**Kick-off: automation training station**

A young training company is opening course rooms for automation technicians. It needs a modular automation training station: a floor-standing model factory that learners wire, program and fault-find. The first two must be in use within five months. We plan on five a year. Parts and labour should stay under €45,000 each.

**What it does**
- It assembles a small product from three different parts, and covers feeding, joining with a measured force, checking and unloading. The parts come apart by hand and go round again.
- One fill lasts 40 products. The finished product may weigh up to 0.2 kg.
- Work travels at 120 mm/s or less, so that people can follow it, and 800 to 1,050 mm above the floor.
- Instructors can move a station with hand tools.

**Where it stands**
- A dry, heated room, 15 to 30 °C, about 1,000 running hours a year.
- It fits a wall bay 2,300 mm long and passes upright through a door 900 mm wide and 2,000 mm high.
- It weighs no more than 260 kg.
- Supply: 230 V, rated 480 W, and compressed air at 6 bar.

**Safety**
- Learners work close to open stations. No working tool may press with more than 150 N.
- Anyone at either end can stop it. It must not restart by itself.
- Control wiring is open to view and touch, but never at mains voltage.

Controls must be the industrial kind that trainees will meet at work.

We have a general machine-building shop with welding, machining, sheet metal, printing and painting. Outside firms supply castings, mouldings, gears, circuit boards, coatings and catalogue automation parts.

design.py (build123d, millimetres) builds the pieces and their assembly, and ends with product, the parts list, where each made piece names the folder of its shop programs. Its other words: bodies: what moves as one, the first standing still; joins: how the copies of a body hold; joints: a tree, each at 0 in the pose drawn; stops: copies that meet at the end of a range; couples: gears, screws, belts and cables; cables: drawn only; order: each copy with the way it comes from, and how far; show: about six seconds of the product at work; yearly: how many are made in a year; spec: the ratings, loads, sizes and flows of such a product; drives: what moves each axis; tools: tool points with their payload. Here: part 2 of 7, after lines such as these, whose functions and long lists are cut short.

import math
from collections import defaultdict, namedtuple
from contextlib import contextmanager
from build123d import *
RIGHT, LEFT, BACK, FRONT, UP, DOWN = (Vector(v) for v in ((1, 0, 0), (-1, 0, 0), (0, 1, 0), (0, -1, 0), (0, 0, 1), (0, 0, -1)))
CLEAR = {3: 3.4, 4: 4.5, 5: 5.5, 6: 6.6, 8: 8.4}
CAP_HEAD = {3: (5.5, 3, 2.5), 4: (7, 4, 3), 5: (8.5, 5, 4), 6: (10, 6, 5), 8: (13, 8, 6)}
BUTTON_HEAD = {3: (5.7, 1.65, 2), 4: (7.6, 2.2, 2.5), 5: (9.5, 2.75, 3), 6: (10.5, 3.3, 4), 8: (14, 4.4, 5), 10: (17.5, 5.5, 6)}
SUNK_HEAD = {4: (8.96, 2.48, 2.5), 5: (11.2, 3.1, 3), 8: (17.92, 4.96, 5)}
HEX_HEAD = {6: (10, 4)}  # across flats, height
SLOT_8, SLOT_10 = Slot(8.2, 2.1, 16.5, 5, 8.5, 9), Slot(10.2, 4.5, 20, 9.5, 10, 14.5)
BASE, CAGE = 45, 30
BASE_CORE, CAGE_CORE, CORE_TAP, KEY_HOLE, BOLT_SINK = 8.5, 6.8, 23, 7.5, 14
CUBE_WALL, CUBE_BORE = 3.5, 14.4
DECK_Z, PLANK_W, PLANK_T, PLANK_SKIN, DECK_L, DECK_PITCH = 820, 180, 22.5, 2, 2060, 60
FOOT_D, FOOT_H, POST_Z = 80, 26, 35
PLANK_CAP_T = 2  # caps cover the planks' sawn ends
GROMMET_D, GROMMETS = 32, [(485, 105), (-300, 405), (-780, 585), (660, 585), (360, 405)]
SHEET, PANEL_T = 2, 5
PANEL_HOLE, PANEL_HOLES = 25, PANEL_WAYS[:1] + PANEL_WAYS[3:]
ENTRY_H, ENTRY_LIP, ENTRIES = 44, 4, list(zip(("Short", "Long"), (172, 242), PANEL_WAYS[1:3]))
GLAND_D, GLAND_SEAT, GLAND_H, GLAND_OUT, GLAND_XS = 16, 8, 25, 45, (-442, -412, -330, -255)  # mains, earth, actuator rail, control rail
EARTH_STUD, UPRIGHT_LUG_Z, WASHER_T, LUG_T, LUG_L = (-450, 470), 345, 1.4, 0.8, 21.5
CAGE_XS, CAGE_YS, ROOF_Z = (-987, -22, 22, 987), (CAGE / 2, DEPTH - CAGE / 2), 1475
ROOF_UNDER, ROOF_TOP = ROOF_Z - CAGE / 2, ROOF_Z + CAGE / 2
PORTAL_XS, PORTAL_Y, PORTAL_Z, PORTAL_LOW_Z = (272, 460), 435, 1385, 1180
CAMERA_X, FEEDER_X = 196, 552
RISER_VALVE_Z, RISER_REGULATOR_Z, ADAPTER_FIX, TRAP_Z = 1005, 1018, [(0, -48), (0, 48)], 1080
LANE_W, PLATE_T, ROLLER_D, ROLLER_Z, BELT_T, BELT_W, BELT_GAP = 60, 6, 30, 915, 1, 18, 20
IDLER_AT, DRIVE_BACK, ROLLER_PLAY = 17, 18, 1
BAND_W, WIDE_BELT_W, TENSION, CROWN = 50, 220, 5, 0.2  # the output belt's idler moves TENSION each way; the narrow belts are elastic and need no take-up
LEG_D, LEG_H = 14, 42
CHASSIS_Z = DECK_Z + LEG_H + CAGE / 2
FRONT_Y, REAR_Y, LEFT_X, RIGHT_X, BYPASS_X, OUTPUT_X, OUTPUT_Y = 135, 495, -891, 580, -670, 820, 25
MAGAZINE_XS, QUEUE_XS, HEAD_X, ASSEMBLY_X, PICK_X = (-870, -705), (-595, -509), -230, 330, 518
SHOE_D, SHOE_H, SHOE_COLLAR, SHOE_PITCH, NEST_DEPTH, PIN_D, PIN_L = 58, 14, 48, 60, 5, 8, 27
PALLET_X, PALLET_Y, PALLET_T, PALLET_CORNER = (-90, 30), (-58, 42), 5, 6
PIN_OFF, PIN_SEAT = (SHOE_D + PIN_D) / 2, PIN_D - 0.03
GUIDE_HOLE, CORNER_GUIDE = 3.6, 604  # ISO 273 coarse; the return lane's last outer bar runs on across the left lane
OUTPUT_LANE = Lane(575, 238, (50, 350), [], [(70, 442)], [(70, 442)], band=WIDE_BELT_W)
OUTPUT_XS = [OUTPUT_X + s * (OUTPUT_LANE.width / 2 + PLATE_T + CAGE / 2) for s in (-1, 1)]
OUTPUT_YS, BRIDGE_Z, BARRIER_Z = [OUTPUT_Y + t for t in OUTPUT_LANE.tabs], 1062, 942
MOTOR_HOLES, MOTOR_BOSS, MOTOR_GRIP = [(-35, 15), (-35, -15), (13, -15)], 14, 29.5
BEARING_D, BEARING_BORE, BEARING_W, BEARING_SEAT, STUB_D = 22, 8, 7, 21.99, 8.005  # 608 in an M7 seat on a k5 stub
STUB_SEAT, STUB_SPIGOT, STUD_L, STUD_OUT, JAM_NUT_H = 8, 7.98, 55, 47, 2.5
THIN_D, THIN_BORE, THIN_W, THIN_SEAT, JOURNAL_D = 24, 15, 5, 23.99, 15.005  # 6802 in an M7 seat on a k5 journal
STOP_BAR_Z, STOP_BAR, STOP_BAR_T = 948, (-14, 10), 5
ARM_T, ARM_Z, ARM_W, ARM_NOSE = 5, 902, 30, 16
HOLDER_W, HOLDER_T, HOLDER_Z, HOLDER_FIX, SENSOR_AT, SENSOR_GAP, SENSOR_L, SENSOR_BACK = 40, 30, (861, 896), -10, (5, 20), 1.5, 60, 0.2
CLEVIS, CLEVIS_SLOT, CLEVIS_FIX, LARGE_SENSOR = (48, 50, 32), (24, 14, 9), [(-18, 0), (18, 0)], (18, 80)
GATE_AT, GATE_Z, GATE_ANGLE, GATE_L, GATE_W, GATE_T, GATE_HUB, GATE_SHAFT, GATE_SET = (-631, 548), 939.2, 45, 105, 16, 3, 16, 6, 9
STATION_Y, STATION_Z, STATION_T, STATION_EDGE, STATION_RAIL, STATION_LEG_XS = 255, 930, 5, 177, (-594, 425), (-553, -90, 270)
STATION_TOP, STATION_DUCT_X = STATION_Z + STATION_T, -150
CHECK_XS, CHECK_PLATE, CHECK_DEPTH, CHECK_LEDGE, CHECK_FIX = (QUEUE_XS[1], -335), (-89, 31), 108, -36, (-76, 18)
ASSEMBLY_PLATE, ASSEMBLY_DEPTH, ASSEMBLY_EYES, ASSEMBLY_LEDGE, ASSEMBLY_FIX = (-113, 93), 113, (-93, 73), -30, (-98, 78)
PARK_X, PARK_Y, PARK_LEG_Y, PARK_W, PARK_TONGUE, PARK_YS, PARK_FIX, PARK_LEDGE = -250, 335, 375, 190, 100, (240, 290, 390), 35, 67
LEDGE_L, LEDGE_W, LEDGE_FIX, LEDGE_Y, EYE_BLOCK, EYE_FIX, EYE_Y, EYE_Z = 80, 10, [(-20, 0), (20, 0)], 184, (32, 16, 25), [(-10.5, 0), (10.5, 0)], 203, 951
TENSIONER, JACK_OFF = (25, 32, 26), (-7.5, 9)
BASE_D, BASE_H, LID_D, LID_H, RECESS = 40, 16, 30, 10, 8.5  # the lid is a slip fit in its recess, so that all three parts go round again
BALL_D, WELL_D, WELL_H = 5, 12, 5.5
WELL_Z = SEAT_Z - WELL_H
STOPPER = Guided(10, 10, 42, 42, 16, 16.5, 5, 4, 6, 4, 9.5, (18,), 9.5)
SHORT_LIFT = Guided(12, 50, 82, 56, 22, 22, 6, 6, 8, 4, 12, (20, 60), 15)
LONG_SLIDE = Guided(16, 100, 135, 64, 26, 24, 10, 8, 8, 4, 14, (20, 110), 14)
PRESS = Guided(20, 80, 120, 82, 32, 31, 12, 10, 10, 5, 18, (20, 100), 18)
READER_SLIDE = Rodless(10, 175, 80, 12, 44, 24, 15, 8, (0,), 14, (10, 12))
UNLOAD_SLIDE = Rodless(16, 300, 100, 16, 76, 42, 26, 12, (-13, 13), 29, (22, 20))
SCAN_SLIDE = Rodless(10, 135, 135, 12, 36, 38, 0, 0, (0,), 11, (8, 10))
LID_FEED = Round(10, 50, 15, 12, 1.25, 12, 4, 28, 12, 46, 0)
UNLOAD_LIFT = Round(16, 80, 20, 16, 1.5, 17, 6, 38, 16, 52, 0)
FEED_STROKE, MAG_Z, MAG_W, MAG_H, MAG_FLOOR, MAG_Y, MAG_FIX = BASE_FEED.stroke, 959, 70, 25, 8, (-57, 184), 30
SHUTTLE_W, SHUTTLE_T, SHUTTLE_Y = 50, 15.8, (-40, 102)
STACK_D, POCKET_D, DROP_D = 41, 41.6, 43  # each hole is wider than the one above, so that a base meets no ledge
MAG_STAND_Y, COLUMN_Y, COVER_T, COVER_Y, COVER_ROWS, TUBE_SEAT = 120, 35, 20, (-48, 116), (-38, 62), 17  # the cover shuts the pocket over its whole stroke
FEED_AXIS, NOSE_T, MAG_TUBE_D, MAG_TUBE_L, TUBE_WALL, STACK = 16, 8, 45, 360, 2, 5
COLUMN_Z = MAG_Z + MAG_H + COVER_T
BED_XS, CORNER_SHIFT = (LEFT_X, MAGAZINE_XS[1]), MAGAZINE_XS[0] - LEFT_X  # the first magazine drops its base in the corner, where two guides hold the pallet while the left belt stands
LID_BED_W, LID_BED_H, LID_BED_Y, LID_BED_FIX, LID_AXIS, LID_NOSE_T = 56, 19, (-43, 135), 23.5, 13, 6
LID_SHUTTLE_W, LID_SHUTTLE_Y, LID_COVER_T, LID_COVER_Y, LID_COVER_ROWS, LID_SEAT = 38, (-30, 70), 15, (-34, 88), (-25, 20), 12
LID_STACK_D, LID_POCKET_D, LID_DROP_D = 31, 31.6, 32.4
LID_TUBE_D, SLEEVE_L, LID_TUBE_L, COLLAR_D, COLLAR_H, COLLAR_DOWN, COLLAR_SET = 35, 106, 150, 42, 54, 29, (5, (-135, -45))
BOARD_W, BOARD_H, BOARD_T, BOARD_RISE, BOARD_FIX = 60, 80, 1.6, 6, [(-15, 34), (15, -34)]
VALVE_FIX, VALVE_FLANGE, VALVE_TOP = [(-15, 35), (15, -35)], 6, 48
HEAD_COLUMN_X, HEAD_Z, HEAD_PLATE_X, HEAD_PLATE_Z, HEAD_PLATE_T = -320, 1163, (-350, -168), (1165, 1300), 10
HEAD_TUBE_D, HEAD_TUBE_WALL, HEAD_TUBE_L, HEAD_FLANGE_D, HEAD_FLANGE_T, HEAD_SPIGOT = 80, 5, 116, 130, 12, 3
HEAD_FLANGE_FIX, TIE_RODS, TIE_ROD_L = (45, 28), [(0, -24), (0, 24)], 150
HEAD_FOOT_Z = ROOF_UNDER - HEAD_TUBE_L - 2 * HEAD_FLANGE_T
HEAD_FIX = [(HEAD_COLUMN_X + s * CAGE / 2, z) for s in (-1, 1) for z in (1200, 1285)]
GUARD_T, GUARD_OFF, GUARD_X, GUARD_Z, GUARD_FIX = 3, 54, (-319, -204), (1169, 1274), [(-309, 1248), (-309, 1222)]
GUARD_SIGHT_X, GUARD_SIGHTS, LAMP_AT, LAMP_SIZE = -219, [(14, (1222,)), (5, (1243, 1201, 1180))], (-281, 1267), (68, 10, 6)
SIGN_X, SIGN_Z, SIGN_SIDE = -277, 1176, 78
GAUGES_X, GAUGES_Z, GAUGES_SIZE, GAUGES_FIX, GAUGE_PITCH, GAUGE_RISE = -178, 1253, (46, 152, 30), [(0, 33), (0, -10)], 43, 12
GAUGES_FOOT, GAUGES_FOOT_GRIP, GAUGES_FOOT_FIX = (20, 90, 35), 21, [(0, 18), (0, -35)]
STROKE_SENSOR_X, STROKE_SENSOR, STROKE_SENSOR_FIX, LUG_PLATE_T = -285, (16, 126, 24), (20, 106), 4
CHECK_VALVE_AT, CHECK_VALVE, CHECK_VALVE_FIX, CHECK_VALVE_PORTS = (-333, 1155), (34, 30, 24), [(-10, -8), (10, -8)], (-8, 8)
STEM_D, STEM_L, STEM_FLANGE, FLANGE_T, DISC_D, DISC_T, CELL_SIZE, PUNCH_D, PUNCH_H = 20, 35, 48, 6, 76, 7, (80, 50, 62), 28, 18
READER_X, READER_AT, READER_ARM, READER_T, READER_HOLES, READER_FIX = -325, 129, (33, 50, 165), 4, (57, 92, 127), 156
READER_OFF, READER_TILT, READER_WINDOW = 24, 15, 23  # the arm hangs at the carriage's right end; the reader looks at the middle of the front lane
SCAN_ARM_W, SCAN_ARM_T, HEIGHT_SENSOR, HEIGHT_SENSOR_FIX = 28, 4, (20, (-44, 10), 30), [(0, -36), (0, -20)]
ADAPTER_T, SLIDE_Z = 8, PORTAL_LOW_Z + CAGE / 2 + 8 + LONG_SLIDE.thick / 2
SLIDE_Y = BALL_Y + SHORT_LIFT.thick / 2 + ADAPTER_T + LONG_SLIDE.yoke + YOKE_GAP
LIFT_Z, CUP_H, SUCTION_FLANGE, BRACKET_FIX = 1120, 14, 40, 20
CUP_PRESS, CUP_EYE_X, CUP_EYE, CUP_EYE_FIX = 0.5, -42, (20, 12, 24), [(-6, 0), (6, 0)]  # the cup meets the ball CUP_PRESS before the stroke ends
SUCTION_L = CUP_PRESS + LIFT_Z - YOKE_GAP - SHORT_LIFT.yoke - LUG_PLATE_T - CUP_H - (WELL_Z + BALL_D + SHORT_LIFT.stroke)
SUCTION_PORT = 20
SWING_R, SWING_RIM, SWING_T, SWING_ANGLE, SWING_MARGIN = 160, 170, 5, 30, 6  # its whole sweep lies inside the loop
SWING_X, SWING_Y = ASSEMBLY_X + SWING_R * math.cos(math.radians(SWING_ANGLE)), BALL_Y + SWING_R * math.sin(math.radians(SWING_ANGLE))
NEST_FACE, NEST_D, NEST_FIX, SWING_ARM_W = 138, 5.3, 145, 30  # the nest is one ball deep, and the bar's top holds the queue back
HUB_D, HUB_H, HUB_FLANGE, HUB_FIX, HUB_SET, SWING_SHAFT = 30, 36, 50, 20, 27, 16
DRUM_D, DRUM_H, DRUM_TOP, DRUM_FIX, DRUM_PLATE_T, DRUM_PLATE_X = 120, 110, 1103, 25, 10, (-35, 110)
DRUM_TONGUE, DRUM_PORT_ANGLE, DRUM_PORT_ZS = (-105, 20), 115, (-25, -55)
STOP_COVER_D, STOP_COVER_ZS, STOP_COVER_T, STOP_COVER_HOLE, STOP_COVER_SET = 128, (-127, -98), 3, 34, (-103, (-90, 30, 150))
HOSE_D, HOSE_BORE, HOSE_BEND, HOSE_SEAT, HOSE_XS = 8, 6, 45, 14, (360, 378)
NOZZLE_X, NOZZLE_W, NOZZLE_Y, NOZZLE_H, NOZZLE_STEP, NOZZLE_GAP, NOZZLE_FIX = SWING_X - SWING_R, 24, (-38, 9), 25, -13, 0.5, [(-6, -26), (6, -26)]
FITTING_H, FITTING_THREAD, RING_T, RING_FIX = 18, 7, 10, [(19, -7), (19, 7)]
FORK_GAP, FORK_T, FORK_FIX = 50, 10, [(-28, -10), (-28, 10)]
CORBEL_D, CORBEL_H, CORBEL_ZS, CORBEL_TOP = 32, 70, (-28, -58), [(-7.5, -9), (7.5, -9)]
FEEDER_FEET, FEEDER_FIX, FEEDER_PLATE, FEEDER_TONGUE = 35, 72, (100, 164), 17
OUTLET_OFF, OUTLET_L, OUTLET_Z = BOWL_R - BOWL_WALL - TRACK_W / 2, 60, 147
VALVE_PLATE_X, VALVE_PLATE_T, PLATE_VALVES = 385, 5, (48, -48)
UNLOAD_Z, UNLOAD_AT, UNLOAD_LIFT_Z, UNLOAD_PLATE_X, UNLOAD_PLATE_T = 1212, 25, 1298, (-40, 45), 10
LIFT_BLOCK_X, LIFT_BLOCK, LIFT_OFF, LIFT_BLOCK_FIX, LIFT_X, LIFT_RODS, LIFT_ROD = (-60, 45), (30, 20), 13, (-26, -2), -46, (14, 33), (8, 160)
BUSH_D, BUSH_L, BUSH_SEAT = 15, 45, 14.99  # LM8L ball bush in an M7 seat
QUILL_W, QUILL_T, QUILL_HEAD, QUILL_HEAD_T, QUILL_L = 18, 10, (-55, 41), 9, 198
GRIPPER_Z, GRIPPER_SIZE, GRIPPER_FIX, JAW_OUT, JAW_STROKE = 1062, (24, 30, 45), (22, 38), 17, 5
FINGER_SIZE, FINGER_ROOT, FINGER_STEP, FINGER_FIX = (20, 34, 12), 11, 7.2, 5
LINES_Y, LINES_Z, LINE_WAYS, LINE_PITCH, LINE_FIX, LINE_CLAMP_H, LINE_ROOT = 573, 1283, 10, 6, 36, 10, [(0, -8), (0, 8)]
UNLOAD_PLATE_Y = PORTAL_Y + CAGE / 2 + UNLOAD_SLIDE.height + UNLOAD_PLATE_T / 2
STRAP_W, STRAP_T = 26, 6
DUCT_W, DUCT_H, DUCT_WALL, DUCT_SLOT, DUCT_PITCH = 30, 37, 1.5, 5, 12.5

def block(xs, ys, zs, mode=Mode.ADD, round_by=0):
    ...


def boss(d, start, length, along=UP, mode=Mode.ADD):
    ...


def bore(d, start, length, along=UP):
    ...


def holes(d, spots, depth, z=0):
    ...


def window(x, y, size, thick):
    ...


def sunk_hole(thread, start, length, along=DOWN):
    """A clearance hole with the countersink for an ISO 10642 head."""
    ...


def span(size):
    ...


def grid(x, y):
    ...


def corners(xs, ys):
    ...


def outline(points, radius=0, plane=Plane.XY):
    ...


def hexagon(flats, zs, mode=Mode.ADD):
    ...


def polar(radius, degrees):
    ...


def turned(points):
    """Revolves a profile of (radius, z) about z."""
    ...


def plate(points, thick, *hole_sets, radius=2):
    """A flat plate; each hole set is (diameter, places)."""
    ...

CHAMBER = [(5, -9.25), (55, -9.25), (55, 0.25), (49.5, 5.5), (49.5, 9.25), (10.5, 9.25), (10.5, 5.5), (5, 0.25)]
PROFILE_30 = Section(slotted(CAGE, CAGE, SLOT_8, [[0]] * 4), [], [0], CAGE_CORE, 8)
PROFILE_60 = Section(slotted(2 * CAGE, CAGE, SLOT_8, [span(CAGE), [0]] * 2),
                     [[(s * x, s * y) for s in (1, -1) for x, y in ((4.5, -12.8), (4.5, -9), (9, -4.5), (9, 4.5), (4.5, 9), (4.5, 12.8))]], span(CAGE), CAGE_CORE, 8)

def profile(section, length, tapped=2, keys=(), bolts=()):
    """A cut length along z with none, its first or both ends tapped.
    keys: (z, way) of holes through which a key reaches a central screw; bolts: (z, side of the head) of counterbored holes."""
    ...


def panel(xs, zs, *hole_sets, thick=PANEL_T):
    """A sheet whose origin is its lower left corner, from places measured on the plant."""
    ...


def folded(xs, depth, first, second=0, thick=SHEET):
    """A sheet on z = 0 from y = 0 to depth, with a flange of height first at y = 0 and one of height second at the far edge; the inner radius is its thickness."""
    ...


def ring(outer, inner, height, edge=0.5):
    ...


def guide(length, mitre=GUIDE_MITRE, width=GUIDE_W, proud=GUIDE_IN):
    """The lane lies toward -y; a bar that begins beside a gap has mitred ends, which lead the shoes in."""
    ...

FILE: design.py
def make_guide_bar_543():
    return guide(543, mitre=0)


def make_guide_bar_926():
    return guide(926, mitre=0)


def make_guide_bar_1143():
    """It is narrow, to pass the right lane's motor and guide the pallet at the unloader's stop."""
    return guide(1143, width=PLATE_T, proud=0)


def make_guide_bar_90():
    return guide(90, width=PLATE_T, proud=0)


def make_guide_bar_286():
    return guide(286, mitre=0)


def make_guide_bar_604():
    return guide(CORNER_GUIDE, mitre=0)


def roller(width, driven, crowned=False):
    """Along z. A collar keeps twin belts apart, a crown centres a single one. A driven roller takes the motor's shaft at z = 0; the wide one has a journal round it."""
    length, r, seat, wide = width - 2 * ROLLER_PLAY, ROLLER_D / 2, BEARING_SEAT / 2, width != LANE_W
    collar = [(r + rise, length / 2 + z * (BELT_GAP / 2 - 0.5 - rise)) for rise, z in ((0, -1), (0.7, -1), (0.7, 1), (0, 1))]
    middle, end = ([(r, length / 4), (r, 3 * length / 4)], r - CROWN) if crowned else (collar, r)
    pocket = [(0, BEARING_W + 2), (BEARING_D / 2 - 2, BEARING_W + 2), (BEARING_D / 2 - 2, BEARING_W), (seat, BEARING_W), (seat, 0.5), (seat + 0.5, 0)]
    neck, nose = JOURNAL_D / 2, 0.5 - ROLLER_PLAY - THIN_W if wide else 0
    journal = [(neck - 0.4, nose), (neck, nose + 0.4), (neck, -ROLLER_PLAY), (neck + 1.25, -ROLLER_PLAY), (neck + 1.25, 0)] if wide else []
    first = [(0, 12), (4, 12), (4, nose + 0.5), (4.5, nose), *journal] if driven else pocket
    with BuildPart() as part:
        turned([*first, (end - 0.5, 0), (end, 0.5), *middle, (end, length - 0.5), (end - 0.5, length), *[(x, length - z) for x, z in pocket[::-1]]])
        if driven:
            bore(4, (0, 0, 4.5), r, BACK)
        if driven and not wide:
            holes(8, [(0, 0)], length)  # reamed through, in line with the bearing's seat
    return part.part


def make_drive_roller():
    return roller(LANE_W, True)


def make_idler_roller():
    return roller(LANE_W, False)


def make_band_drive_roller():
    return roller(LANE_W, True, crowned=True)


def make_band_idler_roller():
    return roller(LANE_W, False, crowned=True)


def make_wide_drive_roller():
    return roller(OUTPUT_LANE.width, True, crowned=True)


def make_wide_idler_roller():
    return roller(OUTPUT_LANE.width, False, crowned=True)


STUB_L = ROLLER_PLAY + BEARING_W + 1
STUB = [(5.75, 0), (5.75, ROLLER_PLAY), (STUB_D / 2, ROLLER_PLAY), (STUB_D / 2, STUB_L - 0.4), (STUB_D / 2 - 0.4, STUB_L)]


def make_stub_axle():
    """Its spigot is set in the side plate with a medium retaining compound, so that it neither turns nor rocks; a punch frees it from outside."""
    r, end = STUB_SPIGOT / 2, 0.2 - PLATE_T
    with BuildPart() as part:
        turned([(0, end), (r - 0.4, end), (r, end + 0.4), (r, 0), *STUB, (0, STUB_L)])
    return part.part


def make_tension_axle():
    """A stud is bonded into it; a spanner on two jammed nuts at the stud's end holds it while the clamping nut is turned."""
    with BuildPart() as part:
        turned([(2.5, 0), *STUB, (2.5, STUB_L)])
    return part.part


def make_stopper_arm():
    root, nose = -(LANE_W / 2 + STOPPER.thick), PIN_OFF + ARM_NOSE / 2
    points = [(-ARM_W / 2, root), (ARM_W / 2, root), (ARM_W / 2, -ARM_NOSE / 2), (nose, -ARM_NOSE / 2), (nose, ARM_NOSE / 2), (-ARM_W / 2, ARM_NOSE / 2)]
    return plate(points, ARM_T, (CLEAR[4], [(s * STOPPER.tool, root + STOPPER.thick / 2) for s in (-1, 1)]), (PIN_SEAT, [(PIN_OFF, 0)]), radius=3)


def make_sensor_holder():
    """y up from the chassis slot, z out from the chassis; its switch stands upright and looks at the underside of a pallet's plate."""
    low, high = (z - CHASSIS_Z for z in HOLDER_Z)
    with BuildPart() as part:
        block(span(HOLDER_W), (low, high), (0, HOLDER_T))
        holes(CLEAR[5], [(HOLDER_FIX, 0)], HOLDER_T)
        holes(10, [(HOLDER_FIX, 0)], -6, HOLDER_T)
        bore(8, (SENSOR_AT[0], high, SENSOR_AT[1]), 14, FRONT)  # M8 x 1 for an IEC 60947-5-2 switch
        bore(9, (SENSOR_AT[0], low, SENSOR_AT[1]), high - low - 14, BACK)
    return part.part


def make_station_holder():
    """A clevis for the large switch before a station; y down from the chassis slot, z out from the chassis."""
    (width, height, depth), (gap, bridge, wall), top = CLEVIS, CLEVIS_SLOT, CHASSIS_Z - HOLDER_Z[1]
    with BuildPart() as part:
        block(span(width), (top, top + height), (0, depth), round_by=4)
        block(span(gap), (top + bridge, top + height + gap), (wall, depth), Mode.SUBTRACT, 6)
        holes(CLEAR[4], CLEVIS_FIX, depth)
        holes(8, CLEVIS_FIX, -4, depth)
        bore(LARGE_SENSOR[0], (0, top, SENSOR_AT[1]), height, BACK)  # M18 x 1 for an IEC 60947-5-2 switch
    return part.part


def make_gate():
    """Its top lies on z = 0 and its blade points along y. It swings between the guide bar and the pallets' plates, and turns their shoes into the bypass."""
    with BuildPart() as part:
        block(span(GATE_W), (-GATE_W / 2, GATE_L), (0, GATE_HUB), round_by=3)
        block(span(GATE_W), (GATE_W / 2, GATE_L), (GATE_T, GATE_HUB), Mode.SUBTRACT)
        holes(GATE_SHAFT, [(0, 0)], GATE_HUB)
        bore(4, (0, 0, GATE_SET), GATE_W / 2, FRONT)
    return part.part


# Station plates

def make_station_leg():
    return profile(PROFILE_30, STATION_Z - CAGE - DECK_Z)


def make_park_leg():
    return profile(PROFILE_30, STATION_Z - DECK_Z)


def make_station_rail():
    return profile(PROFILE_30, STATION_RAIL[1] - STATION_RAIL[0], 0, bolts=[(x - STATION_RAIL[0], BACK) for x in STATION_LEG_XS])


def moved(spots, x, y):
    return [(x + u, y + v) for u, v in spots]


def station_plate(points, fixes, ledge, eyes, more=()):
    """x from the nest of the stopped pallet, y from the plate's front edge."""
    tapped = moved(LEDGE_FIX, ledge, LEDGE_Y) + [spot for x in eyes for spot in moved(EYE_FIX, x, EYE_Y)] + list(more)
    return plate(points, STATION_T, (CLEAR[5], [(x, STATION_Y - STATION_EDGE) for x in fixes]), (4, moved(tapped, 0, -STATION_EDGE)))


def make_check_plate():
    return station_plate(corners(CHECK_PLATE, (0, CHECK_DEPTH)), CHECK_FIX, CHECK_LEDGE, [0])


def make_assembly_plate():
    """Its rear tongue carries the ball nozzle."""
    (left, right), nozzle, back = ASSEMBLY_PLATE, NOZZLE_X - ASSEMBLY_X, SWING_Y + NOZZLE_W - STATION_EDGE
    points = [(left, 0), (right, 0), (right, ASSEMBLY_DEPTH), (0, ASSEMBLY_DEPTH), (-CAGE, back), (left + CAGE, back), (left, ASSEMBLY_DEPTH)]
    return station_plate(points, ASSEMBLY_FIX, ASSEMBLY_LEDGE, ASSEMBLY_EYES, [(nozzle + y, SWING_Y + x) for x, y in NOZZLE_FIX])


def make_park_plate():
    """A pallet that is taken off the line is set down here, between two ledges. The origin lies on the station rail."""
    front, shoulder, back = (y - STATION_Y for y in PARK_YS)
    half = [(PARK_TONGUE / 2, front), (PARK_TONGUE / 2, shoulder), (PARK_W / 2, shoulder), (PARK_W / 2, back)]
    return plate(half + [(-x, y) for x, y in half[::-1]], STATION_T, (CLEAR[5], [(-PARK_FIX, 0), (PARK_FIX, 0)]), (CLEAR[8], [(0, PARK_LEG_Y - STATION_Y)]),
                 (4, moved(grid(PARK_LEDGE, LEDGE_FIX[1][0]), 0, PARK_Y - STATION_Y)))


def make_ledge():
    """Its mitred side, toward -y, faces the pallet."""
    half, side = LEDGE_L / 2, LEDGE_W / 2
    return plate([(LEDGE_W - half, -side), (half - LEDGE_W, -side), (half, side), (-half, side)], LEDGE_W, (CLEAR[4], LEDGE_FIX), radius=0)


def make_eye_block():
    width, depth, height = EYE_BLOCK
    with BuildPart() as part:
        block(span(width), span(depth), (0, height))
        holes(CLEAR[4], EYE_FIX, height)
        bore(8, (0, -depth / 2, EYE_Z - STATION_TOP), depth, BACK)  # M8 x 1 for an IEC 60947-5-2 switch
    return part.part


def make_bridge_post():
    with BuildPart() as part:
        add(profile(PROFILE_30, BRIDGE_Z - CAGE / 2 - DECK_Z))
        bore(5, (-CAGE / 2, 0, BARRIER_Z - DECK_Z), CAGE, RIGHT)  # M5 x 0.5 for the light barrier
    return part.part


def make_bridge_rail():
    length = OUTPUT_XS[1] - OUTPUT_XS[0] + CAGE
    return profile(PROFILE_30, length, 0, bolts=[(CAGE / 2, BACK), (length - CAGE / 2, BACK)])


def make_output_leg():
    return profile(PROFILE_30, CHASSIS_Z + CAGE / 2 - DECK_Z, 1)


STOP_BAR_FIX = [(x - OUTPUT_X, 0) for x in OUTPUT_XS]


def make_stop_bar():
    """Finished parts gather against it, the first one in the light barrier."""
    return plate(corners(span(OUTPUT_XS[1] - OUTPUT_XS[0] + CAGE), STOP_BAR), STOP_BAR_T, (CLEAR[6], STOP_BAR_FIX))


def make_tension_block():
    """Rides on the idler's stud, along x; a jack screw along z pushes it off the bridge post."""
    with BuildPart() as part:
        block(*map(span, TENSIONER), round_by=2)
        bore(CLEAR[5], (-TENSIONER[0] / 2, 0, 0), TENSIONER[0], RIGHT)
        holes(5, [JACK_OFF], TENSIONER[2] / 2, -TENSIONER[2] / 2)
        holes(CLEAR[6], [JACK_OFF], TENSIONER[2] / 2)
    return part.part


# Pallets and workpiece

def make_pallet_shoe():
    r, collar, nest, seat = SHOE_D / 2, SHOE_COLLAR / 2 - 0.1, BASE_D / 2 + 0.2, SHOE_H - PALLET_T
    with BuildPart() as part:
        turned([(0, 0), (r - 1.5, 0), (r, 1.5), (r, seat), (collar, seat), (collar, SHOE_H - 0.5), (collar - 0.5, SHOE_H),
                (nest + 2, SHOE_H), (nest, SHOE_H - 2), (nest, SHOE_H - NEST_DEPTH), (0, SHOE_H - NEST_DEPTH)])
    return part.part


def make_pallet_plate():
    """It travels along x, with the nest on the origin and +y toward the inside of the loop."""
    with BuildPart() as part:
        block(PALLET_X, PALLET_Y, (0, PALLET_T))
        chamfer(part.edges().filter_by(Axis.Z), PALLET_CORNER)
        holes(SHOE_COLLAR, [(0, 0), (-SHOE_PITCH, 0)], PALLET_T)
    return part.part


def make_code_disc():
    """Lies in the trailing shoe and bears the pallet's number for the reader."""
    return ring(BASE_D, 0, NEST_DEPTH)


def make_workpiece_base():
    r, seat = BASE_D / 2, LID_D / 2 + 0.2
    with BuildPart() as part:
        turned([(0, 0), (r - 1, 0), (r, 1), (r, BASE_H - 1), (r - 1, BASE_H), (seat + 1, BASE_H), (seat, BASE_H - 1), (seat, BASE_H - RECESS), (0, BASE_H - RECESS)])
        holes(WELL_D, [(0, 0)], -WELL_H, BASE_H - RECESS)
    return part.part


def make_workpiece_lid():
    return ring(LID_D, 0, LID_H, 0.8)


# Magazines

def make_magazine_stand():
    return profile(PROFILE_60, MAG_Z - DECK_Z)


def make_magazine_column():
    return profile(PROFILE_60, ROOF_UNDER - COLUMN_Z)


COVER_SCREWS = [(s * MAG_FIX, y) for s in (-1, 1) for y in COVER_ROWS]


def make_magazine_bed():
    with BuildPart() as part:
        block(span(MAG_W), MAG_Y, (0, MAG_H))
        block(span(SHUTTLE_W + 0.4), MAG_Y, (MAG_FLOOR, MAG_H), Mode.SUBTRACT)
        block(span(40), (MAG_Y[0] - 9, MAG_Y[0] + 9), (0, MAG_FLOOR), Mode.SUBTRACT, 7)  # room for the cylinder's nut
        holes(DROP_D, [(0, 0)], MAG_FLOOR)
        holes(4, COVER_SCREWS, -12, MAG_H)
        for s in (-1, 1):
            sunk_hole(8, (s * CAGE / 2, MAG_STAND_Y, MAG_FLOOR), MAG_FLOOR)
            bore(4, (s * MAG_FIX, MAG_Y[0], FEED_AXIS), 10, BACK)
    return part.part


def make_magazine_cover(shift=0):
    with BuildPart() as part:
        block((-MAG_W / 2, MAG_W / 2 + shift), COVER_Y, (0, COVER_T), round_by=3)
        holes(STACK_D, [(0, FEED_STROKE)], COVER_T)
        holes(MAG_TUBE_D + 0.2, [(0, FEED_STROKE)], -TUBE_SEAT, COVER_T)
        holes(CLEAR[4], COVER_SCREWS, COVER_T)
        holes(4, [(y, FEED_STROKE - x) for x, y in FORK_FIX], -10, COVER_T)
        for x in PROFILE_60.cores:
            sunk_hole(8, (x + shift, COLUMN_Y, 0), COVER_T, UP)
    return part.part


def make_corner_magazine_cover():
    return make_magazine_cover(CORNER_SHIFT)


def make_shuttle():
    with BuildPart() as part:
        block(span(SHUTTLE_W), SHUTTLE_Y, (0, SHUTTLE_T), round_by=3)
        holes(POCKET_D, [(0, 0)], SHUTTLE_T)
        bore(6, (0, SHUTTLE_Y[0], FEED_AXIS - MAG_FLOOR), -SHUTTLE_Y[0], BACK)
    return part.part


def make_nose_plate():
    return plate(corners(span(MAG_W), (-FEED_AXIS, 14)), NOSE_T, (16.2, [(0, 0)]), (CLEAR[4], [(s * MAG_FIX, 0) for s in (-1, 1)]))  # ISO 6432 nose


def tube(outer, length, wall=TUBE_WALL):
    with BuildPart() as part:
        boss(outer, (0, 0, 0), length)
        bore(outer - 2 * wall, (0, 0, 0), length)
    return part.part


def make_magazine_tube():
    return tube(MAG_TUBE_D, MAG_TUBE_L)


LID_COVER_SCREWS = [(s * LID_BED_FIX, y) for s in (-1, 1) for y in LID_COVER_ROWS]


def make_lid_stand():
    return profile(PROFILE_30, MAG_Z - DECK_Z)


def make_lid_bed():
    with BuildPart() as part:
        block(span(LID_BED_W), LID_BED_Y, (0, LID_BED_H))
        block(span(LID_SHUTTLE_W + 0.4), LID_BED_Y, (MAG_FLOOR, LID_BED_H), Mode.SUBTRACT)
        block(span(30), (LID_BED_Y[0] - 9, LID_BED_Y[0] + 9), (0, MAG_FLOOR), Mode.SUBTRACT, 7)  # room for the cylinder's nut
        holes(LID_DROP_D, [(0, 0)], MAG_FLOOR)
        holes(4, LID_COVER_SCREWS, -12, LID_BED_H)
        sunk_hole(8, (0, MAG_STAND_Y, MAG_FLOOR), MAG_FLOOR)
        for s in (-1, 1):
            bore(4, (s * LID_BED_FIX, LID_BED_Y[0], LID_AXIS), 11, BACK)
    return part.part


def make_lid_cover():
    with BuildPart() as part:
        block(span(LID_BED_W), LID_COVER_Y, (0, LID_COVER_T), round_by=3)
        holes(LID_STACK_D, [(0, LID_FEED.stroke)], LID_COVER_T)
        holes(LID_TUBE_D + 0.2, [(0, LID_FEED.stroke)], -LID_SEAT, LID_COVER_T)
        holes(CLEAR[4], LID_COVER_SCREWS, LID_COVER_T)
        holes(4, [(y, LID_FEED.stroke - x) for x, y in FORK_FIX], -8, LID_COVER_T)
    return part.part


def make_lid_shuttle():
    with BuildPart() as part:
        block(span(LID_SHUTTLE_W), LID_SHUTTLE_Y, (0, LID_H - 0.2), round_by=3)
        holes(LID_POCKET_D, [(0, 0)], LID_H)
        bore(LID_FEED.rod, (0, LID_SHUTTLE_Y[0], LID_AXIS - MAG_FLOOR), -LID_SHUTTLE_Y[0], BACK)
    return part.part


def make_lid_nose_plate():
    return plate(corners(span(LID_BED_W), span(2 * LID_AXIS)), LID_NOSE_T, (12.2, [(0, 0)]), (CLEAR[4], [(s * LID_BED_FIX, 0) for s in (-1, 1)]))  # ISO 6432 nose


def make_lid_sleeve():
    with BuildPart() as part:
        add(tube(LID_TUBE_D, SLEEVE_L))
        bore(4, (-LID_TUBE_D / 2, 0, LID_SEAT + FORK_T / 2), LID_TUBE_D, RIGHT)  # for the fork barrier's beam
    return part.part


def make_lid_collar():
    with BuildPart() as part:
        add(ring(COLLAR_D, LID_TUBE_D + 0.2, COLLAR_H, 1))
        for angle in COLLAR_SET[1]:
            bore(4, (0, 0, COLLAR_SET[0]), COLLAR_D / 2, Vector(polar(1, angle)))
    return part.part


def make_lid_tube():
    return tube(LID_TUBE_D, LID_TUBE_L)


def make_interface_board():
    return plate(corners(span(BOARD_W), span(BOARD_H)), BOARD_T, (4.3, BOARD_FIX), radius=0)


def make_board_frame():
    with BuildPart() as part:
        block(span(BOARD_W), span(BOARD_H), (0, BOARD_RISE), round_by=1)
        block(span(BOARD_W - 8), span(BOARD_H - 24), (0, BOARD_RISE), Mode.SUBTRACT, 2)
        holes(CLEAR[4], BOARD_FIX, BOARD_RISE)
    return part.part


# Processing head and reader

def make_head_column():
    return profile(PROFILE_60, HEAD_FOOT_Z - HEAD_PLATE_Z[0])


def make_head_tube():
    return tube(HEAD_TUBE_D, HEAD_TUBE_L, HEAD_TUBE_WALL)


def tube_end(d):
    """A disc with a spigot for the head's tube."""
    r, spigot, top = d / 2, HEAD_TUBE_D / 2 - HEAD_TUBE_WALL - 0.2, HEAD_FLANGE_T + HEAD_SPIGOT
    turned([(0, 0), (r - 1, 0), (r, 1), (r, HEAD_FLANGE_T - 1), (r - 1, HEAD_FLANGE_T), (spigot, HEAD_FLANGE_T), (spigot, top - 1), (spigot - 1, top), (0, top)])
    return top


def make_head_flange():
    with BuildPart() as part:
        holes(9, TIE_RODS, tube_end(HEAD_FLANGE_D))
        holes(CLEAR[6], grid(*HEAD_FLANGE_FIX), HEAD_FLANGE_T)
    return part.part


def make_head_foot():
    with BuildPart() as part:
        top = tube_end(HEAD_TUBE_D)
        holes(8, TIE_RODS, top)
        holes(CLEAR[8], [(x, 0) for x in PROFILE_60.cores], top)
    return part.part


def body_holes(unit, x=0, y=0):
    """The fixing holes of a guided cylinder that points down, with its front face at (x, y)."""
    return [(x + s * unit.fix, y + row) for s in (-1, 1) for row in unit.rows]


def from_head(spots):
    return [(x - HEAD_X, z - HEAD_Z) for x, z in spots]


def make_head_plate():
    """Its lower left tab carries the check valve."""
    (left, right), (low, top) = HEAD_PLATE_X, HEAD_PLATE_Z
    tab, foot = left + CHECK_VALVE[0], CHECK_VALVE_AT[1] - CHECK_VALVE[1] / 2
    tapped = moved(GAUGES_FOOT_FIX, GAUGES_X, GAUGES_Z) + moved(CHECK_VALVE_FIX, *CHECK_VALVE_AT)
    return plate(from_head([(left, foot), (tab, foot), (tab, low), (right, low), (right, top), (left, top)]), HEAD_PLATE_T, (CLEAR[5], from_head(HEAD_FIX)), (5, body_holes(PRESS)),
                 (6, from_head(GUARD_FIX)), (4, from_head(tapped)), (3, moved(STROKE_SENSOR_SCREWS, STROKE_SENSOR_X - HEAD_X, 0)))


STROKE_SENSOR_SCREWS = list(zip((-4.5, 4.5), STROKE_SENSOR_FIX))


def make_regulator_foot():
    """Sets the regulator block forward, clear of the press cylinder."""
    width, height, depth = GAUGES_FOOT
    with BuildPart() as part:
        block(span(width), span(height), (0, depth))
        holes(CLEAR[4], GAUGES_FOOT_FIX, depth)
        holes(8, GAUGES_FOOT_FIX, depth, GAUGES_FOOT_GRIP)
        holes(4, GAUGES_FIX, -10, depth)
    return part.part


def make_sensor_lug():
    """Lies between the head's yoke and its stem, and takes the stroke sensor's rod along."""
    reach = HEAD_X - STROKE_SENSOR_X
    return plate(corners((1 - PRESS.width / 2, reach + 8), span(PRESS.thick - 2)), LUG_PLATE_T, (CLEAR[5], tool_spots(PRESS)), (CLEAR[4], [(reach, 0)]))


def tool_spots(unit):
    return [(-unit.tool, 0), (unit.tool, 0)]


def make_head_guard():
    return panel(GUARD_X, GUARD_Z, (CLEAR[6], GUARD_FIX), *[(d, [(GUARD_SIGHT_X, z) for z in zs]) for d, zs in GUARD_SIGHTS], thick=GUARD_T)


def make_guard_spacer():
    return ring(LEG_D, CLEAR[6], GUARD_OFF)


def make_warning_plate():
    return plate([(-SIGN_SIDE / 2, 0), (SIGN_SIDE / 2, 0), (0, SIGN_SIDE * math.sin(math.radians(60)))], 1)


def stem(flange, length, unit):
    r = STEM_D / 2
    turned([(0, 0), (flange / 2, 0), (flange / 2, FLANGE_T - 0.5), (flange / 2 - 0.5, FLANGE_T), (r, FLANGE_T), (r, length - 1), (r - 1, length), (0, length)])
    holes(CLEAR[unit.screw], [(s * unit.tool, 0) for s in (-1, 1)], FLANGE_T)


def make_tool_stem():
    with BuildPart() as part:
        stem(STEM_FLANGE, STEM_L, PRESS)
        holes(8, [(0, 0)], -16, STEM_L)
    return part.part


def make_tool_disc():
    return ring(DISC_D, CLEAR[8], DISC_T, 1)


def make_punch(height=PUNCH_H):
    r = PUNCH_D / 2
    with BuildPart() as part:
        turned([(0, -height), (r - 0.5, -height), (r, 0.5 - PUNCH_H), (r, -0.5), (r - 0.5, 0), (0, 0)])
        holes(8, [(0, 0)], -10)
    return part.part


def make_reader_arm():
    """Hangs along y; its flange lies on the carriage."""
    width, reach, drop = READER_ARM
    with BuildPart() as part:
        folded(span(width), drop, reach, thick=READER_T)
        holes(READER_WINDOW, [(0, y) for y in READER_HOLES], READER_T)
        holes(CLEAR[4], [(s * 9, READER_FIX) for s in (-1, 1)], READER_T)
        for x, z in grid(*READER_SLIDE.holes):
            bore(CLEAR[5], (x, 0, reach - 20 + z), READER_T, BACK)
    return part.part


SCAN_REACH = FRONT_Y - CAGE_YS[0]


def make_scan_arm():
    return plate(corners(span(SCAN_ARM_W), (-SCAN_SLIDE.width / 2, SCAN_REACH - 12)), SCAN_ARM_T, (CLEAR[5], grid(*SCAN_SLIDE.holes)), (CLEAR[4], moved(HEIGHT_SENSOR_FIX, 0, SCAN_REACH)))

# Assembly unit and ball feed

def make_slide_bracket():
    back = PORTAL_Y - SLIDE_Y
    return plate(corners(span(LONG_SLIDE.width), (8, back + CAGE / 2)), ADAPTER_T, (4, body_holes(LONG_SLIDE)), (CLEAR[5], [(s * BRACKET_FIX, back) for s in (-1, 1)]))


def make_lift_adapter():
    top = SLIDE_Z - LIFT_Z
    return plate(corners(span(SHORT_LIFT.width), (0, top + 12)), ADAPTER_T, (4, body_holes(SHORT_LIFT)), (CLEAR[4], [(s * LONG_SLIDE.tool, top) for s in (-1, 1)]))


def make_eye_bracket():
    """Lies between the lift's yoke and its stem, and carries the eye that sees a ball on the cup."""
    return plate(corners((-SHORT_LIFT.width / 2, 12 - CUP_EYE_X), span(SHORT_LIFT.thick)), LUG_PLATE_T, (CLEAR[4], tool_spots(SHORT_LIFT)), (CLEAR[3], moved(CUP_EYE_FIX, -CUP_EYE_X, 0)))


def make_suction_stem():
    with BuildPart() as part:
        stem(SUCTION_FLANGE, SUCTION_L, SHORT_LIFT)
        holes(5, [(0, 0)], -7, SUCTION_L)
        holes(4.2, [(0, 0)], -SUCTION_PORT - 4, SUCTION_L)
        bore(5, (0, -STEM_D / 2, SUCTION_L - SUCTION_PORT), 6, BACK)
        bore(4.2, (0, -STEM_D / 2, SUCTION_L - SUCTION_PORT), STEM_D / 2, BACK)
    return part.part


HUB_SCREWS = [polar(HUB_FIX, angle) for angle in (30, 150, 270)]
NEST_SCREWS = [polar(NEST_FIX, angle) for angle in (-8, -28)]
SWING_ARC = (-SWING_ANGLE - SWING_MARGIN, -SWING_ANGLE / 2, SWING_MARGIN)


def swing_arc():
    face, rim = ([polar(radius, angle) for angle in SWING_ARC] for radius in (NEST_FACE, SWING_RIM))
    with BuildSketch(mode=Mode.PRIVATE) as arc:
        with BuildLine():
            ThreePointArc(*rim)
            Line(rim[2], face[2])
            ThreePointArc(*face[::-1])
            Line(face[0], rim[0])
        make_face()
        fillet(arc.vertices(), 4)
    return arc.sketch


def make_swing_plate():
    """An arm with a curved head: the floor of the nest, which lies on x."""
    with BuildPart() as part:
        with BuildSketch():
            add(swing_arc())
            Rectangle(SWING_R, SWING_ARM_W, rotation=SWING_ARC[1], align=(Align.MIN, Align.CENTER))
            Circle(HUB_FLANGE / 2 + 2)
        extrude(amount=-SWING_T, dir=UP)
        holes(4, HUB_SCREWS + NEST_SCREWS, -SWING_T)
    return part.part


def make_nest_bar():
    with BuildPart() as part:
        extrude(swing_arc(), BALL_D, dir=UP)
        holes(NEST_D, [(SWING_R, 0)], BALL_D)
        holes(CLEAR[4], NEST_SCREWS, BALL_D)
    return part.part


def make_ball_nozzle():
    """Its top lies on z = 0; its nose reaches over the nest bar."""
    nose = STATION_TOP + NOZZLE_H - (WELL_Z + BALL_D + NOZZLE_GAP)
    with BuildPart() as part:
        block(span(NOZZLE_W), NOZZLE_Y, (0, NOZZLE_H), round_by=3)
        block(span(NOZZLE_W), (NOZZLE_STEP, NOZZLE_Y[1]), (nose, NOZZLE_H), Mode.SUBTRACT)
        holes(HOSE_BORE, [(0, 0)], nose)
        holes(10, [(0, 0)], FITTING_THREAD)  # M10 x 1 for the hose's fitting
        holes(CLEAR[4], NOZZLE_FIX, NOZZLE_H)
    return part.part


def make_swing_hub():
    r = SWING_SHAFT / 2
    with BuildPart() as part:
        turned([(r, 0), (HUB_FLANGE / 2, 0), (HUB_FLANGE / 2, FLANGE_T), (HUB_D / 2, FLANGE_T), (HUB_D / 2, HUB_H - 1), (HUB_D / 2 - 1, HUB_H), (r + 0.5, HUB_H), (r, HUB_H - 0.5)])
        holes(CLEAR[4], HUB_SCREWS, FLANGE_T)
        bore(5, (0, 0, HUB_SET), HUB_D / 2, BACK)
    return part.part


def make_stop_cover():
    """Keeps fingers from the swing's stop lever and screws; z as on the drive. With its set screws loose it slides down over the hub, so that the stops can be set."""
    (low, top), r, hole, seat = STOP_COVER_ZS, STOP_COVER_D / 2, STOP_COVER_HOLE / 2, DRUM_D / 2 + 0.1
    with BuildPart() as part:
        turned([(hole, low), (r - 1, low), (r, low + 1), (r, top), (seat, top), (seat, low + STOP_COVER_T), (hole, low + STOP_COVER_T)])
        for angle in STOP_COVER_SET[1]:
            bore(4, (0, 0, STOP_COVER_SET[0]), r + 1, Vector(polar(1, angle)))
    return part.part


def make_drum_plate():
    """Its tongue leads the ball hose and carries the lower ring switch."""
    back, (left, right), (tip, half) = PORTAL_Y - CAGE / 2 - SWING_Y, DRUM_PLATE_X, DRUM_TONGUE
    with BuildPart() as part:
        extrude(outline([*corners((left, right), (-DRUM_D / 2, back)), (left, half), (tip, half), (tip, -half), (left, -half)], 3), DRUM_PLATE_T, dir=UP)
        holes(CLEAR[5], grid(DRUM_FIX, DRUM_FIX), DRUM_PLATE_T)
        holes(CLEAR[6], [(PORTAL_XS[1] - SWING_X + x, back + y) for x, y in CORBEL_TOP], DRUM_PLATE_T)
        holes(HOSE_D + 4, [(HOSE_XS[1] - SWING_X, 0)], DRUM_PLATE_T)
        holes(4, moved(RING_FIX, HOSE_XS[1] - SWING_X, 0), DRUM_PLATE_T)
    return part.part


def make_corbel():
    """Carries the drum plate on z = 0; its back lies on the portal post at y = 0."""
    with BuildPart() as part:
        block(span(CAGE), (-CORBEL_D, 0), (-CORBEL_H, 0))
        holes(6, CORBEL_TOP, -14)
        for z in CORBEL_ZS:
            bore(CLEAR[6], (0, 0, z), CORBEL_D, FRONT)
    return part.part


def make_feeder_plate():
    """Its tongue leads the ball hose and carries the upper ring switch."""
    (left, right), (front, back), hose = *map(span, FEEDER_PLATE), HOSE_XS[0] - FEEDER_X
    tip, side = hose - FEEDER_TONGUE, FEEDER_TONGUE - OUTLET_OFF
    return plate([(tip, front), (right, front), (right, back), (left, back), (left, side), (tip, side)], ADAPTER_T,
                 (CLEAR[5], grid(FEEDER_FEET, FEEDER_FEET) + [(0, s * FEEDER_FIX) for s in (-1, 1)]), (HOSE_D + 4, [(hose, -OUTLET_OFF)]), (4, moved(RING_FIX, hose, -OUTLET_OFF)), radius=5)


def make_valve_plate():
    return plate(corners(span(60), span(180)), VALVE_PLATE_T, (CLEAR[5], [(-15, 0), (15, 0)]), (4, [(x, y + z) for z in PLATE_VALVES for x, y in VALVE_FIX]))


def make_valve_adapter():
    return plate(corners(span(60), span(112)), VALVE_PLATE_T, (CLEAR[5], ADAPTER_FIX), (4, VALVE_FIX))


# Unloader

def make_unloader_plate():
    rise = UNLOAD_LIFT_Z - UNLOAD_Z
    with BuildPart() as part:
        block([-x for x in UNLOAD_PLATE_X[::-1]], (-32, rise), (0, UNLOAD_PLATE_T), round_by=3)
        holes(5, [(-x, rise - LIFT_BLOCK[1] / 2) for x in LIFT_BLOCK_FIX], UNLOAD_PLATE_T)
        for x, y in grid(*UNLOAD_SLIDE.holes):
            sunk_hole(5, (x, y, UNLOAD_PLATE_T), UNLOAD_PLATE_T)
        for _, y in LINE_ROOT:
            bore(4, (-UNLOAD_PLATE_X[1], LINES_Z - UNLOAD_Z + y, UNLOAD_PLATE_T / 2), 12, RIGHT)
    return part.part


def make_lift_block():
    """Holds the upright cylinder and the two ball bushes side by side; its top lies on z = 0."""
    depth, height = LIFT_BLOCK
    with BuildPart() as part:
        block(LIFT_BLOCK_X, (-LIFT_OFF, depth - LIFT_OFF), (-height, 0))
        holes(UNLOAD_LIFT.nose, [(LIFT_X, 0)], -height)  # ISO 6432 nose, M16 x 1.5
        holes(BUSH_SEAT, [(x, 0) for x in LIFT_RODS], -height)
        for x in LIFT_BLOCK_FIX:
            bore(CLEAR[5], (x, -LIFT_OFF, -height / 2), depth, BACK)
    return part.part


def line_bracket(root):
    """Holds a line clamp behind the unloader's path."""
    reach = LINES_Y - root
    return plate(corners((-7, reach + LINE_FIX + 7), span(CAGE)), STRAP_T, (CLEAR[4], LINE_ROOT), (4, [(reach + x, 0) for x in span(2 * LINE_FIX)]))


def make_fixed_line_bracket():
    return line_bracket(PORTAL_Y)


def make_moving_line_bracket():
    return line_bracket(UNLOAD_PLATE_Y)


QUILL_Z = UNLOAD_LIFT_Z - UNLOAD_LIFT.out + UNLOAD_LIFT.thread - 3


def make_quill():
    """Its head is the yoke of the piston rod and the two guide rods."""
    (left, right), half = QUILL_HEAD, QUILL_W / 2
    points = [(left, 0), (left, -QUILL_HEAD_T), (-half, -QUILL_HEAD_T), (-half, -QUILL_L), (half, -QUILL_L), (half, -QUILL_HEAD_T), (right, -QUILL_HEAD_T), (right, 0)]
    with BuildPart() as part:
        extrude(outline(points, 1), QUILL_T, dir=UP)
        holes(CLEAR[4], [(0, GRIPPER_Z + z - QUILL_Z) for z in GRIPPER_FIX], QUILL_T)
        for x, screw in zip((LIFT_X, *LIFT_RODS), (UNLOAD_LIFT.rod, 4, 4)):
            bore(CLEAR[screw], (x, 0, QUILL_T / 2), QUILL_HEAD_T, FRONT)
    return part.part


def make_finger():
    """y runs from the root to the tip; the edges of its groove centre the round workpiece."""
    width, length, thick = FINGER_SIZE
    with BuildPart() as part:
        block(span(width), (0, length), (0, thick), round_by=2)
        block(span(width), (FINGER_ROOT, length), (thick - FINGER_STEP, thick), Mode.SUBTRACT)
        block(span(8), (FINGER_ROOT + 2, length + 8), (thick - FINGER_STEP - 1, thick), Mode.SUBTRACT, 3)
        holes(CLEAR[3], [(s * FINGER_FIX, FINGER_ROOT / 2) for s in (-1, 1)], thick)
    return part.part


# Standard parts

def shank(d, length):
    return [(0, -length), (0.38 * d, -length), (d / 2, 0.12 * d - length)]


def make_cap_screw(d, length):
    head, high, key = CAP_HEAD[d]
    with BuildPart() as part:
        turned([*shank(d, length), (d / 2, 0), (head / 2, 0), (head / 2, high), (0, high)])
        hexagon(key, (0.45 * high, high), Mode.SUBTRACT)
    return part.part


def make_button_screw(d, length):
    head, high, key = BUTTON_HEAD[d]
    with BuildPart() as part:
        turned([*shank(d, length), (d / 2, 0), (head / 2, 0), (head / 2, 0.2 * high), (0.65 * key, high), (0, high)])
        hexagon(key, (0.35 * high, high), Mode.SUBTRACT)
    return part.part


def make_countersunk_screw(d, length):
    head, high, key = SUNK_HEAD[d]
    with BuildPart() as part:
        turned([*shank(d, length), (d / 2, -high), (head / 2, 0), (0, 0)])
        hexagon(key, (-0.7 * high, 0), Mode.SUBTRACT)
    return part.part


def make_set_screw(d, length):
    with BuildPart() as part:
        turned([*shank(d, length), (d / 2, 0), (0, 0)])
        hexagon(d / 2, (-d / 2, 0), Mode.SUBTRACT)
    return part.part


def make_stud(d, length):
    with BuildPart() as part:
        turned([*shank(d, length), (d / 2, 0), (0, 0)])
    return part.part


def make_hex_bolt(d, length):
    flats, high = HEX_HEAD[d]
    with BuildPart() as part:
        turned([*shank(d, length), (d / 2, 0), (0, 0)])
        hexagon(flats, (0, high))
    return part.part


def make_nut(d, flats, high):
    with BuildPart() as part:
        hexagon(flats, (0, high))
        holes(d, [(0, 0)], high)
    return part.part


HAMMER = {8: (16, 4.2, 1.8, 1.6), 10: (19.5, 6, 2.5, 2.5)}  # by slot: length, thickness, bevel, neck


def make_hammer_nut(slot, d):
    length, thick, bevel, neck = HAMMER[slot]
    with BuildPart() as part:
        turned([(d / 2, -thick), (length / 2 - bevel, -thick), (length / 2, bevel - thick), (length / 2, 0), (slot / 2 - 0.2, 0), (slot / 2 - 0.2, neck), (d / 2, neck)])
        block(span(slot - 0.2), span(length), (-thick, neck), Mode.INTERSECT)
    return part.part


def make_lock_washer():
    return ring(18, 6.4, WASHER_T, 0.1)


def make_ring_terminal():
    """DIN 46237; the wire leaves along x."""
    with BuildPart() as part:
        boss(12, (0, 0, 0), LUG_T)
        block((0, 13), span(4), (0, LUG_T))
        boss(4.9, (11, 0, 2), LUG_L - 11, RIGHT)
        holes(6.4, [(0, 0)], LUG_T)
    return part.part


def make_cable_gland():
    """M16 x 1.5; its seal closes on cables of 4.5 to 10."""
    with BuildPart() as part:
        turned([(0, -GLAND_SEAT), (GLAND_D / 2, -GLAND_SEAT), (GLAND_D / 2, 5.5), (10.5, 5.5), (10.5, 19), (7.6, GLAND_H), (0, GLAND_H)])
        hexagon(19, (0, 3.5))
        holes(8.1, [(0, 0)], GLAND_SEAT + GLAND_H, -GLAND_SEAT)
    return part.part


def make_stop_pin():
    return ring(PIN_D, 0, PIN_L)


def make_ball():
    with BuildPart() as part:
        Sphere(BALL_D / 2)
    return part.part


def make_ball_bush():
    return ring(BUSH_D, LIFT_ROD[0] + 0.04, BUSH_L)


def make_guide_rod():
    with BuildPart() as part:
        add(ring(LIFT_ROD[0], 0, LIFT_ROD[1]))
        holes(4, [(0, 0)], 10)
    return part.part


def make_bearing_inner_ring():
    return ring(12.5, BEARING_BORE, BEARING_W, 0.3)


def make_bearing_outer_ring():
    return ring(BEARING_D, 12.6, BEARING_W, 0.3)


def make_thin_bearing_inner_ring():
    return ring(17.9, THIN_BORE, THIN_W, 0.3)


def make_thin_bearing_outer_ring():
    return ring(THIN_D, 18, THIN_W, 0.3)


def make_levelling_foot():
    with BuildPart() as part:
        turned([(0, 0), (FOOT_D / 2, 0), (FOOT_D / 2, 8), (FOOT_D / 2 - 4, 12), (14, 19), (0, 19)])
    return part.part


def make_foot_stem():
    with BuildPart() as part:
        hexagon(14, (19, FOOT_H))
        boss(10, (0, 0, FOOT_H), 28)
    return part.part


def make_corner_cube():
    """Profiles meet it on +x, +y and -z; each screw goes in from the opposite face."""
    with BuildPart() as part:
        Box(CAGE, CAGE, CAGE)
        chamfer(part.edges(), 1)
        for way in (RIGHT, BACK, DOWN):
            bore(CUBE_BORE, -way * CAGE / 2, CAGE - CUBE_WALL, way)
            bore(CLEAR[8], (0, 0, 0), CAGE, way)
    return part.part


def make_cube_cap():
    with BuildPart() as part:
        boss(CUBE_BORE + 3, (0, 0, 0), 0.8)
        boss(CUBE_BORE + 0.06, (0, 0, 0), 4, DOWN)
    return part.part


def make_end_cap():
    with BuildPart() as part:
        block(span(CAGE), span(CAGE), (0, 3), round_by=2)
        boss(CAGE_CORE + 0.08, (0, 0, 0), 8, DOWN)
    return part.part


def make_plank_cap():
    """Its two hollow plugs grip in the plank's chambers."""
    with BuildPart() as part:
        block(span(PLANK_W), span(PLANK_T), (0, PLANK_CAP_T), round_by=1)
        for s in (-1, 1):
            with BuildSketch():
                Polygon(*[(s * x, y) for x, y in CHAMBER[::s]], align=None)
                offset(amount=0.02, kind=Kind.INTERSECTION)
                offset(amount=-1.5, kind=Kind.INTERSECTION, mode=Mode.SUBTRACT)
            extrude(amount=-8, dir=UP)
    return part.part


def make_grommet():
    r = GROMMET_D / 2
    with BuildPart() as part:
        turned([(r - 1.5, -PLANK_T - 2), (r + 1, -PLANK_T - 2), (r + 2, -PLANK_T), (r, -PLANK_T), (r, 0), (r + 3, 0), (r + 2, 3), (r - 1.5, 3)])
    return part.part


def make_panel_grommet():
    r = PANEL_HOLE / 2
    with BuildPart() as part:
        turned([(r - 2, -2), (r + 2, -2), (r + 2, 0), (r, 0), (r, PANEL_T), (r + 2, PANEL_T), (r + 2, PANEL_T + 2), (r - 2, PANEL_T + 2)])
    return part.part


def make_cable_entry(length):
    with BuildPart() as part:
        block(span(length), span(ENTRY_H), (0, PANEL_T), round_by=2)
        block(span(length + 2 * ENTRY_LIP), span(ENTRY_H + 2 * ENTRY_LIP), (PANEL_T, PANEL_T + 2), round_by=3)
        window(0, 0, (length - 12, PANEL_HOLE - 4), PANEL_T + 2)
    return part.part


def make_line_clamp():
    with BuildPart() as part:
        block(span(2 * LINE_FIX + 10), span(14), (0, LINE_CLAMP_H), round_by=3)
        for k in range(LINE_WAYS):
            bore(4, (LINE_PITCH * (k - (LINE_WAYS - 1) / 2), -7, LINE_CLAMP_H / 2), 14, BACK)
        holes(CLEAR[4], [(x, 0) for x in span(2 * LINE_FIX)], LINE_CLAMP_H)
    return part.part


def make_belt(lane):
    centres, width = lane.length - DRIVE_BACK - IDLER_AT, lane.band or BELT_W
    with BuildPart() as part:
        with BuildSketch(Plane.XZ), Locations((IDLER_AT + centres / 2, 0)):
            SlotCenterToCenter(centres, ROLLER_D + 2 * BELT_T)
            SlotCenterToCenter(centres, ROLLER_D, mode=Mode.SUBTRACT)
        extrude(amount=width / 2, both=True)
    return part.part


def make_duct(length, width=DUCT_W, height=DUCT_H):
    """Slotted wiring duct with its lid on; the wide size has two clips for slot 8, the narrow one an adhesive back."""
    with BuildPart() as part:
        block((0, length), span(width), (0, height))
        block((0, length), span(width - 2 * DUCT_WALL), (DUCT_WALL, height - DUCT_WALL), Mode.SUBTRACT)
        with Locations((length / 2, 0, height / 2)), GridLocations(DUCT_PITCH, 0, int(length / DUCT_PITCH) - 1, 1):
            Box(DUCT_SLOT, width, height - 14, mode=Mode.SUBTRACT)
        for x in (25, length - 35) if width == DUCT_W else ():
            block((x, x + 10), span(SLOT_8.opening), (-SLOT_8.lip, 0))
            block((x, x + 10), span(SLOT_8.opening + 1), (-SLOT_8.lip - 2, -SLOT_8.lip))
            block((x, x + 10), span(SLOT_8.opening - 2), (-SLOT_8.lip - 2, 0), Mode.SUBTRACT)
    return part.part


# Drives

def make_gear_motor():
    """Worm gear motor: mounting face on z = 0, the motor toward -x. It is screwed on from behind, so that it comes off a lane in place."""
    with BuildPart() as part:
        block((-40, 18), span(40), (-33, 0), round_by=3)
        boss(31.5, (-40, 0, -16.5), 52, LEFT)
        boss(12, (-92, 0, -16.5), 6, LEFT)
        boss(13, (0, 0, 0), 1)
        holes(8.1, [(0, 0)], -29, 1)
        holes(CLEAR[4], MOTOR_HOLES, -33)
        holes(7.5, MOTOR_HOLES, -5, -MOTOR_GRIP)
    return part.part


def make_gear_motor_shaft():
    with BuildPart() as part:
        boss(8, (0, 0, -28), 43)
        block(span(8), (3, 4), (3, 15), Mode.SUBTRACT)
    return part.part


def guided_ports(unit):
    return -7, 7 - unit.length
